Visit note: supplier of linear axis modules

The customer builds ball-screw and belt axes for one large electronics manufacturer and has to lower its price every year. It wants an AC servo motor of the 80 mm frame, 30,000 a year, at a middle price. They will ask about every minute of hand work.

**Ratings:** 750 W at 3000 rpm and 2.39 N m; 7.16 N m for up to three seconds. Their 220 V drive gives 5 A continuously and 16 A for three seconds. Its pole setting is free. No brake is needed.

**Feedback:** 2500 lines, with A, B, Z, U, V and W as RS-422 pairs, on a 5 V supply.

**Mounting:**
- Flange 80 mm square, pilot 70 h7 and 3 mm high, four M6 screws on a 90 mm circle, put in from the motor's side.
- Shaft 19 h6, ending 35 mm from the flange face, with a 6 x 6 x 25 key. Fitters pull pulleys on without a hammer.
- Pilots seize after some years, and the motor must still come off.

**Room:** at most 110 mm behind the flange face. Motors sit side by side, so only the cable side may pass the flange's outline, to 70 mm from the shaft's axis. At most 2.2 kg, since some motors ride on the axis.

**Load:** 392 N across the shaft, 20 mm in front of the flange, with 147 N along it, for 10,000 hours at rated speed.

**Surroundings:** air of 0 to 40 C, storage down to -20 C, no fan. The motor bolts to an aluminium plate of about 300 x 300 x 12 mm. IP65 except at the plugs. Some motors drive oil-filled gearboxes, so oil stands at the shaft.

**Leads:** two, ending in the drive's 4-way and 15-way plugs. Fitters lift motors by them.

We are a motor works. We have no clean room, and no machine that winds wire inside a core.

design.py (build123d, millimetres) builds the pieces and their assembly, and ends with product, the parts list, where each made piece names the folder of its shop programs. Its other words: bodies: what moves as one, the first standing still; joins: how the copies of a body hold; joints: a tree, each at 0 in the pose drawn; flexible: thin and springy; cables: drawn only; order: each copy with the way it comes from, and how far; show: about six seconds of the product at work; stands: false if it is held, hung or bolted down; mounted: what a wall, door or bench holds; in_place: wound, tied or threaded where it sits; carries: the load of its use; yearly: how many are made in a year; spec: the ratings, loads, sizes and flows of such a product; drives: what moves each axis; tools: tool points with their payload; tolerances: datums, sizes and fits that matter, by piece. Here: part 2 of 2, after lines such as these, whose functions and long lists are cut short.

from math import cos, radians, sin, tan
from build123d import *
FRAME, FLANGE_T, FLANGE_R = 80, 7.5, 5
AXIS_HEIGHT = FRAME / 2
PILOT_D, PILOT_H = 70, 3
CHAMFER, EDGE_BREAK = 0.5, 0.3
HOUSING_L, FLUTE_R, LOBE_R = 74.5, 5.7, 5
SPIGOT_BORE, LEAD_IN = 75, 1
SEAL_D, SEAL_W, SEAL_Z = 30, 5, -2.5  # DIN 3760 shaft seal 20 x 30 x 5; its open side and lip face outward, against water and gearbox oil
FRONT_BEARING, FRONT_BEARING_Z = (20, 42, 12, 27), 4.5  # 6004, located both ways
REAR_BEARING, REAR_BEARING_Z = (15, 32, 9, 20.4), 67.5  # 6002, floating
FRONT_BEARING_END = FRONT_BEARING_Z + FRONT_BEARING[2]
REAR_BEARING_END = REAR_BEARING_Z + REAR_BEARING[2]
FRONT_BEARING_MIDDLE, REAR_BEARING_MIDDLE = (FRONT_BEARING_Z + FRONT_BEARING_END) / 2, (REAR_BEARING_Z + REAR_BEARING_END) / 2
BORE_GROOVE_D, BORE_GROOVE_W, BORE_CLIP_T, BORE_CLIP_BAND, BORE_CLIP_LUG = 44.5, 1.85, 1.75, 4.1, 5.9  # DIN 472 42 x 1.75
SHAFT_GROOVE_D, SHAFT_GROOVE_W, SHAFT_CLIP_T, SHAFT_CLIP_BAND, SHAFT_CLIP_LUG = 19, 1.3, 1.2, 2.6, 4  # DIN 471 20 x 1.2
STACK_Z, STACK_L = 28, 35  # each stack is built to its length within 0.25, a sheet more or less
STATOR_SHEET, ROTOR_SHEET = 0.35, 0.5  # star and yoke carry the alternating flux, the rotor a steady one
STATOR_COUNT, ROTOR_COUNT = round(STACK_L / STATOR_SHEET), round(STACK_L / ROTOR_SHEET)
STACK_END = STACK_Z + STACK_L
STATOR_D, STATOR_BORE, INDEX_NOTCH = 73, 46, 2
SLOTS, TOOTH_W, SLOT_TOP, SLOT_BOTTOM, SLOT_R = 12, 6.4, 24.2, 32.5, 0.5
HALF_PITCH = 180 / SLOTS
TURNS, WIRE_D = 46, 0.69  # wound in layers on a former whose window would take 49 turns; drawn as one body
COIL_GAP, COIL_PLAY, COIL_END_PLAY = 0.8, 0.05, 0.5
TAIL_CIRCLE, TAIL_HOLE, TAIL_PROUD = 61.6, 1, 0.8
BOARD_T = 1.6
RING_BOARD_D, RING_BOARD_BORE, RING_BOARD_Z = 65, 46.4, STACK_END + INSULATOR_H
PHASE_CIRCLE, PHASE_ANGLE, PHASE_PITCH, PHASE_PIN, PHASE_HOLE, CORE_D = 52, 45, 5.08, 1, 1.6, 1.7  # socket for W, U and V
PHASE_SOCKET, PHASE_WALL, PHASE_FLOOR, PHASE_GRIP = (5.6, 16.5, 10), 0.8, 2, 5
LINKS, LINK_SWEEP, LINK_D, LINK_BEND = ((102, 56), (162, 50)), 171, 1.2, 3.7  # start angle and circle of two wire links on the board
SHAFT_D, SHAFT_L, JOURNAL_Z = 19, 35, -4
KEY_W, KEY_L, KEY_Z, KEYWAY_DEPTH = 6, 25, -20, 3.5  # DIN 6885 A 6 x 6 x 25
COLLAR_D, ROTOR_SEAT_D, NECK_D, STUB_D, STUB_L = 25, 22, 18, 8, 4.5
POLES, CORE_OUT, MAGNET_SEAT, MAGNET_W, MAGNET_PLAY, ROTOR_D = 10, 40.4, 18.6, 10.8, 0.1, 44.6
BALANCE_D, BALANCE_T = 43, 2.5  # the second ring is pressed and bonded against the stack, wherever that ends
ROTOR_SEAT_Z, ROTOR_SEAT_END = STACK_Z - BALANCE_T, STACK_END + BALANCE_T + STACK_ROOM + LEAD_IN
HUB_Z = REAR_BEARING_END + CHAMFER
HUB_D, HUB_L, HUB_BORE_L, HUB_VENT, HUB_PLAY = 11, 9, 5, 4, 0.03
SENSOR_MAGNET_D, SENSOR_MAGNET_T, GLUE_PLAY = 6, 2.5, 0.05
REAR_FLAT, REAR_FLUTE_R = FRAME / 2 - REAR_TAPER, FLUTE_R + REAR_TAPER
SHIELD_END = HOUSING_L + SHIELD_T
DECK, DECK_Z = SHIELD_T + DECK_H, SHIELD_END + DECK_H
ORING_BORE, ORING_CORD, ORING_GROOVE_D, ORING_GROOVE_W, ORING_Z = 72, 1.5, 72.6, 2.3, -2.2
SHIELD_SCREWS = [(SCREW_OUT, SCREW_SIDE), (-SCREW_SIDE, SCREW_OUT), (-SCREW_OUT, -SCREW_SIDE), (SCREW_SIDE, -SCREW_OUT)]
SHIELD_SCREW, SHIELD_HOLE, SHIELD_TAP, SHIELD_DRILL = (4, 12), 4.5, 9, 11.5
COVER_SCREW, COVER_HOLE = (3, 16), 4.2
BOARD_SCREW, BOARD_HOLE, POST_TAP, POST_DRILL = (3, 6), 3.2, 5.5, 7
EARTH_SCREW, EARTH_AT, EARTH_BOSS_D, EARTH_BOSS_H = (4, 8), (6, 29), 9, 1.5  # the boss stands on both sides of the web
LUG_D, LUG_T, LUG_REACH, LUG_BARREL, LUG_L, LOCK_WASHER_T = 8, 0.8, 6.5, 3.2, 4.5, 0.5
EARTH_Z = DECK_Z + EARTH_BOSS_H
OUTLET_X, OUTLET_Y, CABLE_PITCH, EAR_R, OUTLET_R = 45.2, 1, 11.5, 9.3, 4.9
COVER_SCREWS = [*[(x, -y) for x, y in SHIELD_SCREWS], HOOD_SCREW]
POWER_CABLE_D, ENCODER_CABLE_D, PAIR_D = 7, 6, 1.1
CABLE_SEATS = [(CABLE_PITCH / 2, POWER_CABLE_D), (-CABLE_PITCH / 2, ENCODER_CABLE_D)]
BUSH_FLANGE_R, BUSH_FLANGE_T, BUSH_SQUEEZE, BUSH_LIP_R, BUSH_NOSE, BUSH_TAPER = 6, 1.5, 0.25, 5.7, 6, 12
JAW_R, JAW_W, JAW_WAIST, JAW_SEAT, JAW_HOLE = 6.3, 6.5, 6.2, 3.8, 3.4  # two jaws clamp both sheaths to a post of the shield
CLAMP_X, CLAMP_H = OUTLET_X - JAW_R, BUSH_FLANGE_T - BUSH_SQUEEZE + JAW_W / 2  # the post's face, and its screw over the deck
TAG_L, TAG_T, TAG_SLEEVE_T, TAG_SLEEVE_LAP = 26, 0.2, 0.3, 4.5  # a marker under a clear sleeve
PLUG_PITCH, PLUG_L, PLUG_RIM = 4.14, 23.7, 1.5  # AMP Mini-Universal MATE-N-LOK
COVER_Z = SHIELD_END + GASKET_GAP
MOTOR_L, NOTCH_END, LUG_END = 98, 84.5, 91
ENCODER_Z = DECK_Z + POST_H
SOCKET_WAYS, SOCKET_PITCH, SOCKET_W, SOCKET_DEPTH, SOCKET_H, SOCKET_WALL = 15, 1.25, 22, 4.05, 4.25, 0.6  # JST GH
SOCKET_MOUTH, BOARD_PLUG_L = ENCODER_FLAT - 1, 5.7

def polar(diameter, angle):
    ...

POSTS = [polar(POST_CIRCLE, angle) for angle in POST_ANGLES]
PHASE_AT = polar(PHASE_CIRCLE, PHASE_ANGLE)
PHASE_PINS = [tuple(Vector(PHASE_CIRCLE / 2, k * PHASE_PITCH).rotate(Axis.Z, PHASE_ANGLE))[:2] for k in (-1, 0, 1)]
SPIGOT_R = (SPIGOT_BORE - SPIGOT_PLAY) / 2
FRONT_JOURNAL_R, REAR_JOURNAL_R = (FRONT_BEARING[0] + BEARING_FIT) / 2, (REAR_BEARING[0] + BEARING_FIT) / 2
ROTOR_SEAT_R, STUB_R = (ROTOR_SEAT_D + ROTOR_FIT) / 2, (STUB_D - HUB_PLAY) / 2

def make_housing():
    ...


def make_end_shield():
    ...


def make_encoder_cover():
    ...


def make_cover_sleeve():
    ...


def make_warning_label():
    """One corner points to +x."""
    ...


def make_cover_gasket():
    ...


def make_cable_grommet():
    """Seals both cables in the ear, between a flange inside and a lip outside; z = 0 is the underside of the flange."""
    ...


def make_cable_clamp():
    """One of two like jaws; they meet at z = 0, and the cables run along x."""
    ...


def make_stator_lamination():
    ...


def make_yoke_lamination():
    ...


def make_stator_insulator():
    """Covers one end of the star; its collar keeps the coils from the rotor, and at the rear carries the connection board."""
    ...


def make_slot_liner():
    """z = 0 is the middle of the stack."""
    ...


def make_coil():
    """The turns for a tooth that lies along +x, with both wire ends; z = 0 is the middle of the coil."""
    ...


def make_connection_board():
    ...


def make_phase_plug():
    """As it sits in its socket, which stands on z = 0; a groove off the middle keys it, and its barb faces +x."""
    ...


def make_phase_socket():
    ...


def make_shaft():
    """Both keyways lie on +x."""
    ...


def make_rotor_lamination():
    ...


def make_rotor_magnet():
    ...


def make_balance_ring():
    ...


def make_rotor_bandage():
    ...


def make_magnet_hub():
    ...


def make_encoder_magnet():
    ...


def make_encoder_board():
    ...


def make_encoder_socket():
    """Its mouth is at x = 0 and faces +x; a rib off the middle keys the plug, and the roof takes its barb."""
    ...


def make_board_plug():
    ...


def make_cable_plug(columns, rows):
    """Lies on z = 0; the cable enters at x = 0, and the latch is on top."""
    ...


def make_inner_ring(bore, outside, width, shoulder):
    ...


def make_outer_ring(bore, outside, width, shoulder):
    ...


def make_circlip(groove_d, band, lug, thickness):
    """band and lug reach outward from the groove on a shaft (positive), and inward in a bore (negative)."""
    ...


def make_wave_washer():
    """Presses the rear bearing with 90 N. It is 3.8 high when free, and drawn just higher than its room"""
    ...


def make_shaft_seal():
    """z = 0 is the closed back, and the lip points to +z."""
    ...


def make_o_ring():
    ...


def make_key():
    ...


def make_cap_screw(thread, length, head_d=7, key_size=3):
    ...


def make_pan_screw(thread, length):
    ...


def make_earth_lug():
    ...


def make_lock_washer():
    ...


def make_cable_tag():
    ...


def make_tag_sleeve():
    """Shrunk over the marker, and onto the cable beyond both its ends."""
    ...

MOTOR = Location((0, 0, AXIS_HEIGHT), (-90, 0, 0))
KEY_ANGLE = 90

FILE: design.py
def place(z, x=0, y=0, turn=0):
    return MOTOR * Location((x, y, z), (0, 0, turn))


def waypoint(point, way):
    """A cable's point and direction, given along the motor."""
    (x, y, z), (u, v, w) = point, way
    return ["frame", [x, z, AXIS_HEIGHT - y], [u, w, -v]]


REARWARD, FORWARD, INWARD = Vector(0, 0, 1), Vector(0, 0, -1), Vector(-1, 0, 0)
SHEATH_END = DECK_Z + CLAMP_H + JAW_W / 2 + CHAMFER
CORE_BEND, CORE_CIRCLE, PAIR_CIRCLE = 5.3, 2.8, 3.2
CORE_ANGLES, CORE_LANES, LANE_X = (245, 335, 155, 65), (7.9, 9.7, 11.5, 13.3), 30  # W, U, V and earth run side by side out of the hood
EARTH_WAY = [((25.5, 19), (-1, 2)), ((15, 25), (-1, 0)), ((6, 25), (-1, 0))]  # round the phase plug and the earth screw
CORE_Z = SHEATH_END + CORE_BEND
POWER_OUTLET, ENCODER_OUTLET = (Vector(OUTLET_X, OUTLET_Y + y, SHEATH_END) for y, _ in CABLE_SEATS)
POWER_PLUG_AT, ENCODER_PLUG_AT = (150, -18), (172, 2)
TAG_AT, TAG_WAY = Vector(85, 24.5, 45.5), Vector(10, -7, -2).normalized()


def core_bend(start, way_in, way_out, radius=CORE_BEND):
    """A quarter turn of a core."""
    return [waypoint(start + (way_in * sin(turn) + way_out * (1 - cos(turn))) * radius, way_in * cos(turn) + way_out * sin(turn))
            for turn in map(radians, (0, 45, 90))]


def out_of_hood(k, goal):
    """Core k, from the end of the power cable's sheath, over under the roof, and through its lane toward goal."""
    start, lane = POWER_OUTLET + Vector(polar(CORE_CIRCLE, CORE_ANGLES[k])), Vector(LANE_X, CORE_LANES[k], CORE_Z)
    over = (lane - start - REARWARD * CORE_BEND).normalized()
    return [*core_bend(start, REARWARD, over), waypoint(lane, over + (Vector(*goal, CORE_Z) - lane).normalized())]


def phase_core(k):
    pin = Vector(*PHASE_PINS[k], CORE_Z)
    over = (pin - Vector(LANE_X, CORE_LANES[k], CORE_Z)).normalized()
    crimp = (pin.X, pin.Y, RING_BOARD_Z + BOARD_T + PHASE_SOCKET[2] + PHASE_GRIP - PHASE_FLOOR)
    return [*out_of_hood(k, PHASE_PINS[k]), *core_bend(pin - over * CORE_BEND, over, FORWARD), waypoint(crimp, FORWARD)]


def earth_core():
    """Runs past its lug and doubles back, with twice the slack of the phases: it is the last core to go taut."""
    barrel = Vector(EARTH_AT[0] - LUG_REACH - LUG_L, EARTH_AT[1], EARTH_Z + LUG_BARREL / 2)
    turn = barrel + INWARD * LEAD_IN
    return [
        *out_of_hood(len(PHASE_PINS), EARTH_WAY[0][0]), *[waypoint((*at, CORE_Z), (*way, 0)) for at, way in EARTH_WAY],
        *core_bend(turn + REARWARD * 2 * CORE_BEND, INWARD, FORWARD), *core_bend(turn + (INWARD + REARWARD) * CORE_BEND, FORWARD, -INWARD)[1:],
        waypoint(barrel - INWARD * LUG_L, -INWARD),
    ]


def wire_link(first, circle):
    """Winding wire in a PTFE sleeve, between the two halves of phase V or W; it is bedded in the resin on the connection board."""
    last = first + LINK_SWEEP
    start, end = (Vector(*polar(TAIL_CIRCLE, angle), RING_BOARD_Z + BOARD_T / 2) for angle in (first, last))
    leave, arrive = Vector(polar(2, first + 135)), Vector(polar(2, last + 45))
    bedded = [waypoint((*polar(circle, angle), RING_BOARD_Z + BOARD_T + LINK_D / 2), Vector(polar(2, angle + 90)))
              for angle in (first + k * LINK_SWEEP / 6 for k in range(1, 6))]
    return [*core_bend(start, REARWARD, leave, LINK_BEND), *bedded, *core_bend(end + (REARWARD - arrive) * LINK_BEND, arrive, FORWARD, LINK_BEND)]


def encoder_pair(k):
    """One of the seven twisted pairs, k = -3 to 3, from the sheath to the board's plug."""
    plug_back = SOCKET_MOUTH + SOCKET_WALL - SOCKET_DEPTH + BOARD_PLUG_L
    start = ENCODER_OUTLET + Vector(polar(PAIR_CIRCLE, 180 - k * 50))
    end = Vector(plug_back, 2 * k * SOCKET_PITCH, ENCODER_Z + BOARD_T + SOCKET_H / 2)
    rise = end.Z + PAIR_D - SHEATH_END
    return [waypoint(start, REARWARD), waypoint(start + Vector(-rise, 0, rise), (-1, 0, 0)), waypoint(end, (-1, 0, 0))]


def through_grommet(outlet):
    return [waypoint(outlet, FORWARD), waypoint((outlet.X, outlet.Y, HOUSING_L - BUSH_NOSE), FORWARD)]


POWER_CABLE = [
    *through_grommet(POWER_OUTLET),
    ["frame", [63, 23.5, 30], [10, -9, -2]],
    ["frame", [86.5, 8.5, 26], [10, -5, -2]],
    ["frame", [*POWER_PLUG_AT, PLUG_PITCH + PLUG_RIM / 2], [1, 0, 0]],
]
ENCODER_CABLE = [
    *through_grommet(ENCODER_OUTLET),
    ["frame", [54, 50, 49], [7, -8, 1]],
    ["frame", list(TAG_AT), list(TAG_WAY)],
    ["frame", list(TAG_AT + TAG_WAY * TAG_L), list(TAG_WAY)],
    ["frame", [*ENCODER_PLUG_AT, (3 * PLUG_PITCH + PLUG_RIM) / 2], [1, 0, 0]],
]

if __name__ == "__main__":
    stator_lamination, yoke_lamination, rotor_lamination = make_stator_lamination(), make_yoke_lamination(), make_rotor_lamination()
    insulator, liner, coil = make_stator_insulator(), make_slot_liner(), make_coil()
    magnet, balance_ring, jaw, cover_sleeve = make_rotor_magnet(), make_balance_ring(), make_cable_clamp(), make_cover_sleeve()
    shield_screw, cover_screw, board_screw = make_cap_screw(*SHIELD_SCREW), make_pan_screw(*COVER_SCREW), make_pan_screw(*BOARD_SCREW)
    assembly = Compound(children=[
        place(0) * make_housing(),  # Housing-1
        place(SEAL_Z + SEAL_W) * Rot(180, 0, 0) * make_shaft_seal(),  # Shaft seal-1
        place(FRONT_BEARING_Z) * make_outer_ring(*FRONT_BEARING),  # Front bearing outer ring-1
        place(FRONT_BEARING_Z) * make_inner_ring(*FRONT_BEARING),  # Front bearing inner ring-1
        place(FRONT_BEARING_END) * make_circlip(BORE_GROOVE_D, -BORE_CLIP_BAND, -BORE_CLIP_LUG, BORE_CLIP_T),  # Bore circlip-1
        *[place(STACK_Z + k * STATOR_SHEET) * stator_lamination for k in range(STATOR_COUNT)],  # Stator lamination
        *[place(STACK_Z + k * STATOR_SHEET) * yoke_lamination for k in range(STATOR_COUNT)],  # Yoke lamination
        place(STACK_Z, turn=HALF_PITCH) * Rot(180, 0, 0) * insulator,  # Stator insulator-1
        place(STACK_END, turn=HALF_PITCH) * insulator,  # Stator insulator-2
        *[place(STACK_Z + STACK_L / 2, turn=(2 * k + 1) * HALF_PITCH) * Rot(flip, 0, 0) * liner for k in range(SLOTS) for flip in (0, 180)],  # Slot liner
        *[place(STACK_Z + (STACK_L - COIL_END_PLAY) / 2, turn=(2 * k + 1) * HALF_PITCH) * coil for k in range(SLOTS)],  # Stator coil
        place(RING_BOARD_Z) * make_connection_board(),  # Connection board-1
        place(RING_BOARD_Z + BOARD_T, *PHASE_AT, PHASE_ANGLE) * make_phase_socket(),  # Phase socket-1
        place(RING_BOARD_Z + BOARD_T, *PHASE_AT, PHASE_ANGLE) * make_phase_plug(),  # Phase plug-1
        place(0, turn=KEY_ANGLE) * make_shaft(),  # Shaft-1
        place(KEY_Z, *polar(SHAFT_D - 2 * KEYWAY_DEPTH, KEY_ANGLE), KEY_ANGLE) * make_key(),  # Key-1
        place(FRONT_BEARING_Z - SHAFT_CLIP_T) * make_circlip(SHAFT_GROOVE_D, SHAFT_CLIP_BAND, SHAFT_CLIP_LUG, SHAFT_CLIP_T),  # Shaft circlip-1
        *[place(z) * balance_ring for z in (ROTOR_SEAT_Z, STACK_END)],  # Balance ring
        *[place(STACK_Z + k * ROTOR_SHEET, turn=KEY_ANGLE) * rotor_lamination for k in range(ROTOR_COUNT)],  # Rotor lamination
        *[place(STACK_Z, turn=KEY_ANGLE + k * 360 / POLES) * magnet for k in range(POLES)],  # Rotor magnet
        place(STACK_Z) * make_rotor_bandage(),  # Rotor bandage-1
        place(REAR_BEARING_Z) * make_outer_ring(*REAR_BEARING),  # Rear bearing outer ring-1
        place(REAR_BEARING_Z) * make_inner_ring(*REAR_BEARING),  # Rear bearing inner ring-1
        place(HUB_Z) * make_magnet_hub(),  # Magnet hub-1
        place(HUB_Z + HUB_L - SENSOR_MAGNET_T) * make_encoder_magnet(),  # Encoder magnet-1
        place(REAR_BEARING_END) * make_wave_washer(),  # Wave washer-1
        place(HOUSING_L) * make_end_shield(),  # End shield-1
        place(HOUSING_L + ORING_Z) * make_o_ring(),  # O-ring-1
        *[place(SHIELD_END, x, y) * shield_screw for x, y in SHIELD_SCREWS],  # Shield screw, thread lock
        place(DECK_Z, OUTLET_X, OUTLET_Y) * make_cable_grommet(),  # Cable grommet-1
        *[place(DECK_Z + CLAMP_H, OUTLET_X, OUTLET_Y) * Rot(0, tilt, 0) * jaw for tilt in (-90, 90)],  # Cable clamp
        place(DECK_Z + CLAMP_H, OUTLET_X + JAW_SEAT, OUTLET_Y) * Rot(0, 90, 0) * make_pan_screw(*COVER_SCREW),  # Clamp screw, thread lock-1
        place(EARTH_Z, *EARTH_AT, 180) * make_earth_lug(),  # Earth lug-1
        place(EARTH_Z + LUG_T, *EARTH_AT) * make_lock_washer(),  # Lock washer-1
        place(EARTH_Z + LUG_T + LOCK_WASHER_T, *EARTH_AT) * make_pan_screw(*EARTH_SCREW),  # Earth screw-1
        place(ENCODER_Z) * make_encoder_board(),  # Encoder board-1
        place(ENCODER_Z + BOARD_T, SOCKET_MOUTH) * make_encoder_socket(),  # Encoder socket-1
        place(ENCODER_Z + BOARD_T, SOCKET_MOUTH) * make_board_plug(),  # Board plug-1
        *[place(ENCODER_Z + BOARD_T, x, y) * board_screw for x, y in POSTS],  # Board screw, thread lock
        place(SHIELD_END) * make_cover_gasket(),  # Cover gasket-1
        place(COVER_Z) * make_encoder_cover(),  # Encoder cover-1
        *[place(SHIELD_END, x, y) * cover_sleeve for x, y in COVER_SCREWS],  # Cover sleeve
        *[place(LUG_END, x, y) * cover_screw for x, y in COVER_SCREWS],  # Cover screw, thread lock
        place(MOTOR_L, turn=-90) * make_warning_label(),  # Warning label-1
        Location(Plane(TAG_AT, z_dir=TAG_WAY)) * make_cable_tag(),  # Cable tag-1
        Location(Plane(TAG_AT, z_dir=TAG_WAY)) * make_tag_sleeve(),  # Tag sleeve-1
        Location(POWER_PLUG_AT) * make_cable_plug(2, 2),  # Power plug-1
        Location(ENCODER_PLUG_AT) * make_cable_plug(5, 3),  # Encoder plug-1
    ])


def copies(name, count):
    return [f"{name}-{k + 1}" for k in range(count)]


def from_rear(names, travel):
    return {"put": names, "from": [0, 1, 0], "travel": travel}


def from_front(names, travel):
    return {"put": names, "from": [0, -1, 0], "travel": travel}


def stacked(sheets):
    return [{"put": sheets[:1]}, *[from_rear([sheet], 10) for sheet in sheets[1:]]]


def coil_steps(k):
    """A finished coil gets its two liners, and slides onto its tooth from outside."""
    outward = waypoint((0, 0, 0), (*polar(2, (2 * k + 1) * HALF_PITCH), 0))[2]
    return [{"group": f"coil {k + 1}", "steps": [{"put": [COILS[k]]}, {"put": LINERS[2 * k:2 * k + 2], "in_place": "wound"}]},
            {"put": [f"@coil {k + 1}"], "from": outward, "travel": 15}]


STATOR_SHEETS, YOKE_SHEETS = (copies(f"{core} lamination", STATOR_COUNT) for core in ("Stator", "Yoke"))
ROTOR_SHEETS = copies("Rotor lamination", ROTOR_COUNT)
COILS, LINERS, MAGNETS = copies("Stator coil", SLOTS), copies("Slot liner", 2 * SLOTS), copies("Rotor magnet", POLES)

product = {
    "name": "AC servo motor, 80 mm frame, 750 W",
    "yearly": 30000,
    "pieces": {
        "Housing": {"folder": "housing", "material": "aluminium A380", "finish": "aluminium"},
        "End shield": {"folder": "end_shield", "material": "aluminium A380", "finish": "aluminium"},
        "Encoder cover": {"folder": "encoder_cover", "material": "PBT-GF30 V0", "finish": "#26282c plastic"},
        "Cover gasket": {"folder": "cover_gasket", "material": "silicone", "finish": "black rubber"},
        "Cable grommet": {"folder": "cable_grommet", "material": "rubber FKM", "finish": "black rubber"},
        "Cable clamp": {"folder": "cable_clamp", "material": "aluminium A380", "finish": "aluminium"},
        # All laminations are insulated by a phosphate coat
        "Stator lamination": {"folder": "stator_lamination", "material": "electrical steel M270-35A", "finish": "steel"},
        "Yoke lamination": {"folder": "yoke_lamination", "material": "electrical steel M270-35A", "finish": "steel"},
        "Rotor lamination": {"folder": "rotor_lamination", "material": "electrical steel M400-50A", "finish": "steel"},
        "Stator insulator": {"folder": "stator_insulator", "material": "PPS-GF40", "finish": "#e8e2d0 plastic"},
        "Connection board": {"folder": "connection_board", "material": "FR4", "finish": "green plastic"},
        "Encoder board": {"folder": "encoder_board", "material": "FR4", "finish": "green plastic"},
        "Shaft": {"folder": "shaft", "material": "alloy steel 42CrMo4", "finish": "steel"},
        "Balance ring": {"folder": "balance_ring", "material": "brass C260", "finish": "brass"},
        "Magnet hub": {"folder": "magnet_hub", "material": "brass C360", "finish": "brass"},
        "Stator coil": {"bought": f"self-bonding enamelled copper winding wire {WIRE_D}, class F, {TURNS} turns", "material": "copper", "finish": "copper", "grams": 16},
        "Slot liner": {"bought": "slot insulation tape, DMD laminate class F, 0.18 x 39", "material": "PET", "finish": "white plastic", "grams": 0.25},
        "Rotor magnet": {"bought": "NdFeB N48SH motor segment magnet 34 x 10.8 x 3.7", "material": "NdFeB", "finish": "nickel", "grams": 9.6},
        "Rotor bandage": {"bought": "glass banding tape with epoxy, 34 wide", "material": "glass fibre", "finish": "#c9b458 plastic", "grams": 1.8},
        "Encoder magnet": {"bought": "MAGNET 6x2.5"},  # a grade for 150 C, magnetised across its diameter
        # Both bearings have seals that do not rub, and C3 play
        "Front bearing outer ring": {"bought": "BEARING 6004"},
        "Front bearing inner ring": {"bought": "BEARING 6004"},
        "Rear bearing outer ring": {"bought": "BEARING 6002"},
        "Rear bearing inner ring": {"bought": "BEARING 6002"},
        "Bore circlip": {"bought": "circlip DIN 472 42 x 1.75", "material": "spring steel", "finish": "blackened steel", "grams": 5.4, "flexible": True},
        "Shaft circlip": {"bought": "circlip DIN 471 20 x 1.2", "material": "spring steel", "finish": "blackened steel", "grams": 1.3, "flexible": True},
        "Wave washer": {"bought": "wave spring washer 25 x 31.7 x 0.4 for a 32 mm bearing, 90 N at 2 mm", "material": "spring steel", "finish": "blackened steel",
                        "grams": 0.95, "flexible": True},
        "Shaft seal": {"bought": "rotary shaft lip seal DIN 3760 20 x 30 x 5, stainless garter", "material": "rubber FKM", "finish": "black rubber", "grams": 4},
        "O-ring": {"bought": "ORING 72x1.5", "material": "rubber FKM"},
        "Key": {"bought": "parallel key DIN 6885 A 6 x 6 x 25", "material": "steel C45", "finish": "steel", "grams": 6.7},
        "Shield screw, thread lock": {"bought": "ISO4762 M4x12", "finish": "blackened steel"},
        "Cover sleeve": {"bought": "spacer sleeve for M3, 3.2 x 4 x 12", "material": "stainless steel 304", "finish": "steel", "grams": 0.4},
        "Cover screw, thread lock": {"bought": "ISO7045 M3x16", "finish": "blackened steel"},
        "Warning label": {"bought": "hot-surface warning label, self-adhesive polyester for 120 C, triangle with 25 mm sides", "material": "PET",
                          "finish": "#f2c200 plastic", "grams": 0.05},
        "Clamp screw, thread lock": {"bought": "ISO7045 M3x16", "finish": "blackened steel"},
        "Board screw, thread lock": {"bought": "ISO7045 M3x6"},
        "Earth screw": {"bought": "ISO7045 M4x8"},
        "Lock washer": {"bought": "serrated lock washer DIN 6798 A 4.3", "material": "spring steel", "finish": "zinc steel", "grams": 0.15},
        "Earth lug": {"bought": "ring terminal M4, crimp barrel, 0.75 mm2", "material": "copper", "finish": "tin", "grams": 0.6},
        "Phase socket": {"bought": "keyed board socket, 3 ways, 5.08 pitch, 600 V 16 A, for 150 C", "material": "PA6 V0", "finish": "#e8e2d0 plastic", "grams": 1},
        "Phase plug": {"bought": "keyed crimp plug with contacts, 3 ways, 5.08 pitch, 600 V 16 A, for 150 C", "material": "PA6 V0", "finish": "white plastic", "grams": 1.2},
        "Encoder socket": {"bought": "socket JST SM15B-GHS-TB", "material": "PA6", "finish": "#e8e2d0 plastic", "grams": 0.4},
        "Board plug": {"bought": "plug JST GHR-15V-S with contacts", "material": "PBT-GF30", "finish": "white plastic", "grams": 0.4},
        "Power plug": {"bought": "plug AMP 172167-1 with contacts, 4 ways, 600 V 9 A", "material": "PA6", "finish": "white plastic", "grams": 3},
        "Encoder plug": {"bought": "plug AMP 172171-1 with contacts, 15 ways", "material": "PA6", "finish": "white plastic", "grams": 8},
        "Cable tag": {"bought": "cable marker tag, 6 mm bore", "material": "PVC", "finish": "white plastic", "grams": 0.15},
        "Tag sleeve": {"bought": "clear heat-shrink sleeve for a cable tag, 6 mm bore, 35 long", "material": "PVC", "finish": "clear", "grams": 0.3},
    },
    "bodies": {
        "frame": ["Housing-1"],
        "rotor": ["Shaft-1", "Key-1", "Shaft circlip-1", "Front bearing inner ring-1", "Rear bearing inner ring-1", *copies("Balance ring", 2),
                  *ROTOR_SHEETS, *MAGNETS, "Rotor bandage-1", "Magnet hub-1", "Encoder magnet-1"],
    },
    "joins": [
        ["Shaft seal-1", "Housing-1", "press"],
        *[[sheet, "Housing-1", "press"] for sheet in YOKE_SHEETS],  # the hot housing is shrunk on, over retaining compound
        *[[*pair, "press"] for pair in zip(STATOR_SHEETS, YOKE_SHEETS)],
        *[[*pair, "glue"] for stack in (STATOR_SHEETS, YOKE_SHEETS, ROTOR_SHEETS) for pair in zip(stack, stack[1:])],  # adhesive is dotted on as they are stacked
        # The finished stator is impregnated with resin, which bonds coils, liners, insulators and core.
        *[[name, "Stator insulator-2", "glue"] for name in COILS],
        *[[name, COILS[k // 2], "glue"] for k, name in enumerate(LINERS)],
        ["Stator insulator-1", STATOR_SHEETS[0], "glue"],
        ["Stator insulator-2", STATOR_SHEETS[-1], "glue"],
        ["Connection board-1", "Stator insulator-2", "glue"],
        *[[name, "Connection board-1", "solder"] for name in COILS],
        *[[name, "Shaft-1", "press"] for name in ROTOR_SHEETS + copies("Balance ring", 2)],
        *[[name, "Balance ring-1", "glue"] for name in MAGNETS],  # bedded in epoxy on the sheets, against the front ring
        ["Balance ring-1", ROTOR_SHEETS[0], "glue"],
        ["Balance ring-2", ROTOR_SHEETS[-1], "glue"],
        *[["Rotor bandage-1", name, "glue"] for name in MAGNETS],
        ["Front bearing inner ring-1", "Shaft-1", "press"],
        ["Rear bearing inner ring-1", "Shaft-1", "press"],
        ["Key-1", "Shaft-1", "press"],  # h9 in P9, tight or just snug; in use the driven hub shuts it in
        ["Magnet hub-1", "Shaft-1", "glue"],  # retaining compound for 180 C, against the shoulder
        ["Encoder magnet-1", "Magnet hub-1", "glue"],
        ["Cable grommet-1", "End shield-1", "press"],
        ["Phase socket-1", "Connection board-1", "solder"],
        ["Phase plug-1", "Phase socket-1", "snap"],
        ["Encoder socket-1", "Encoder board-1", "solder"],
        ["Board plug-1", "Encoder socket-1", "snap"],
        ["Tag sleeve-1", "Cable tag-1", "press"],  # shrunk on with hot air
        ["Warning label-1", "Encoder cover-1", "glue"],
    ],
    "joints": [{"name": "shaft", "type": "hinge", "on": "frame", "moves": "rotor", "at": [0, 0, AXIS_HEIGHT], "axis": [0, -1, 0]}],
    "drives": [{"joint": "shaft", "by": ["Stator coil-1", "Rotor magnet-1"], "rated": 2.39, "peak": 7.16, "speed": 18000, "brake": False}],
    "tools": [{"on": "Shaft-1", "at": [0, KEY_Z, AXIS_HEIGHT], "payload_kg": 40}],
    # Rails, both from the servo drive, whose cabinet also holds the fuses, contactor and stop button:
    #   U, V, W: 220 V three-phase PWM, 4.3 A rated, 14 A for 3 s. Power plug, 4 x 0.75 mm2 cable, phase plug, connection board, twelve coils in star.
    #   Earth: the power cable's fourth core, on a lug and screw of its own in the end shield.
    #   5 V, 0.2 A: encoder plug, screened cable of seven pairs, board plug, encoder board. Six pairs bring A, B, Z, U, V, W back as RS-422.
    #   The screen ends on the encoder plug's fifteenth way, and is earthed in the drive.
    # The motor has no brake and no fan: its 90 W of loss leave through the flange, and the drive's overload model guards the winding.
    # The rating holds on an aluminium plate of 300 x 300 x 12, where the winding (0.89 ohm a phase, cold) runs 85 K over the air, the housing 60 K.
    "cables": [
        {"d": POWER_CABLE_D, "finish": "black rubber", "through": POWER_CABLE},
        {"d": ENCODER_CABLE_D, "finish": "black rubber", "through": ENCODER_CABLE},
        *[{"d": CORE_D, "finish": f"{colour} plastic", "through": phase_core(k)} for k, colour in enumerate(("blue", "red", "white"))],
        {"d": CORE_D, "finish": "green plastic", "through": earth_core()},
        *[{"d": LINK_D, "finish": "white plastic", "through": wire_link(*link)} for link in LINKS],
        *[{"d": PAIR_D, "finish": "grey plastic", "through": encoder_pair(k)} for k in range(-3, 4)],
    ],
    "order": [
        {"put": ["Housing-1"]},
        {"group": "stator", "steps": [
            *stacked(STATOR_SHEETS),
            from_front(["Stator insulator-1"], 10),
            from_rear(["Stator insulator-2"], 10),
            *[step for k in range(SLOTS) for step in coil_steps(k)],
            {"group": "yoke", "steps": stacked(YOKE_SHEETS)},
            from_front(["@yoke"], 50),
            {"group": "ring board", "steps": [{"put": ["Connection board-1"]}, from_rear(["Phase socket-1"], 10)]},
            from_rear(["@ring board"], 10),
        ]},
        from_rear(["@stator"], 60),
        from_rear(["Front bearing outer ring-1", "Front bearing inner ring-1"], 80),  # through the stator's bore, once the housing is cold
        from_rear(["Bore circlip-1"], 70),
        {"group": "core", "steps": stacked(ROTOR_SHEETS)},
        {"group": "rotor", "steps": [
            {"put": ["Shaft-1"]},
            from_rear(["Balance ring-1"], 60),
            from_rear(["@core"], 60),
            from_rear(MAGNETS, 60),
            from_rear(["Balance ring-2"], 30),
            {"put": ["Rotor bandage-1"], "in_place": "wound"},
            from_rear(["Rear bearing inner ring-1", "Rear bearing outer ring-1"], 20),
        ]},
        from_rear(["@rotor"], 120),
        from_front(["Shaft circlip-1"], 45),
        from_front(["Shaft seal-1"], 45),  # greased, back first, over a sleeve on the keyway; the drift stops on the pilot's face
        {"group": "shield", "steps": [
            {"put": ["End shield-1"]},
            from_front(["O-ring-1"], 15),
            from_front(["Wave washer-1"], 15),
            from_rear(["Cable grommet-1"], 25),
            # Both cables are threaded and clamped on the bench, and then get their plugs and the earth lug.
            from_rear(["Cable clamp-1"], 20),
            {"put": ["Cable clamp-2"], "from": [1, 0, 0], "travel": 20},
            {"put": ["Clamp screw, thread lock-1"], "from": [1, 0, 0], "travel": 35},
        ]},
        from_rear(["@shield"], 30),
        from_rear(copies("Shield screw, thread lock", 4), 25),
        from_rear(["Magnet hub-1"], 15),
        from_rear(["Encoder magnet-1"], 10),
        from_rear(["Phase plug-1"], 20),
        from_rear(["Earth lug-1"], 15),
        from_rear(["Lock washer-1"], 15),
        from_rear(["Earth screw-1"], 20),
        {"group": "encoder", "steps": [{"put": ["Encoder board-1"]}, from_rear(["Encoder socket-1"], 10)]},
        from_rear(["@encoder"], 15),
        from_rear(copies("Board screw, thread lock", 3), 15),
        {"put": ["Board plug-1"], "from": [1, 0, 0], "travel": 8},
        from_rear(["Cover gasket-1"], 20),
        from_rear(["Encoder cover-1"], 25),
        from_rear(copies("Cover sleeve", len(COVER_SCREWS)), 25),
        from_rear(copies("Cover screw, thread lock", len(COVER_SCREWS)), 30),
        from_rear(["Warning label-1"], 10),
        {"put": ["Key-1"], "from": [0, 0, -1], "travel": 10},
        {"put": ["Cable tag-1"], "from": list(TAG_WAY), "travel": 40},
        {"put": ["Tag sleeve-1"], "in_place": "threaded"},  # slid along the cable before it is shrunk
        {"put": ["Power plug-1", "Encoder plug-1"], "from": [1, 0, 0], "travel": 20},
    ],
    "show": [
        {"move": {"shaft": 180}, "seconds": 1},
        {"move": {"shaft": 90}, "seconds": 0.7},
        {"move": {"shaft": 270}, "seconds": 0.8},
        {"move": {"shaft": 1440}, "seconds": 3.5, "steady": True},
    ],
    "tolerances": {
        "Housing": {"general": "ISO 2768-mK", "datums": [[(FRAME + PILOT_D) / 4, 0, 0], [PILOT_D / 2, 0, -PILOT_H / 2]], "features": [
            {"at": [PILOT_D / 2, 0, -PILOT_H / 2], "size": "h7"},
            {"at": [FRONT_BEARING[1] / 2, 0, FRONT_BEARING_MIDDLE], "size": "H7", "position": 0.04, "ra": 0.8},
            {"at": [SEAL_D / 2, 0, 0], "size": "H8"},
            {"at": [SPIGOT_BORE / 2, 0, HOUSING_L + ORING_Z], "size": "H7", "ra": 1.6},
            {"at": [STATOR_D / 2, 0, STACK_Z + STACK_L / 2], "size": "JS6", "position": 0.05}]},
        "End shield": {"general": "ISO 2768-mK", "datums": [[-(SPIGOT_R + REAR_FLAT) / 2, 0, 0], [SPIGOT_R, 0, -CHAMFER]], "features": [
            {"at": [SPIGOT_R, 0, -CHAMFER], "size": "js7"},
            {"at": [ORING_GROOVE_D / 2, 0, ORING_Z], "size": "h9"},
            {"at": [REAR_BEARING[1] / 2, 0, REAR_BEARING_MIDDLE - HOUSING_L], "size": "H7", "position": 0.04, "ra": 0.8}]},
        "Shaft": {"general": "ISO 2768-fH", "datums": [[-FRONT_JOURNAL_R, 0, FRONT_BEARING_MIDDLE], [-REAR_JOURNAL_R, 0, REAR_BEARING_MIDDLE]], "features": [
            {"at": [-SHAFT_D / 2, 0, KEY_Z], "size": "h6", "position": 0.02, "ra": 0.8},  # positions: the run-out to both journals
            {"at": [-FRONT_JOURNAL_R, 0, FRONT_BEARING_MIDDLE], "size": "h5", "ra": 0.4},  # with the interference drawn, k5
            {"at": [-REAR_JOURNAL_R, 0, REAR_BEARING_MIDDLE], "size": "h5", "ra": 0.4},
            {"at": [-ROTOR_SEAT_R, 0, STACK_Z + STACK_L / 2], "size": "h5", "position": 0.02},
            {"at": [-STUB_R, 0, HUB_Z + STUB_L / 2], "size": "h7", "position": 0.02}]},
        "Balance ring": {"features": [{"at": [ROTOR_SEAT_D / 2, 0, BALANCE_T / 2], "size": "H7"}]},
        "Magnet hub": {"general": "ISO 2768-fH", "features": [{"at": [STUB_D / 2, 0, HUB_BORE_L / 2], "size": "H8"}]},
    },
    "carries": [{"on": ["Shaft-1"], "newtons": 392}, {"on": ["Shaft-1"], "newtons": 147, "way": [0, 1, 0]}],
    "stands": False,
    "mounted": ["Housing-1"],
    "spec": {
        "grams": 1800,
        "volts": 220, "watts": 750, "ip": 65, "rpm": 3000,  # watts at the shaft; IP65 holds for the motor, not for its two plugs
        "celsius": [-20, 100],  # from cold storage to the housing at rated load in air of 40 C
        "ambient": 90,  # the air under the cover, at that load
        "mates": [["Housing-1", "PCD 90"]],
        "loads": [{"joint": "shaft", "newton_metres": 7.16}],
    },
}
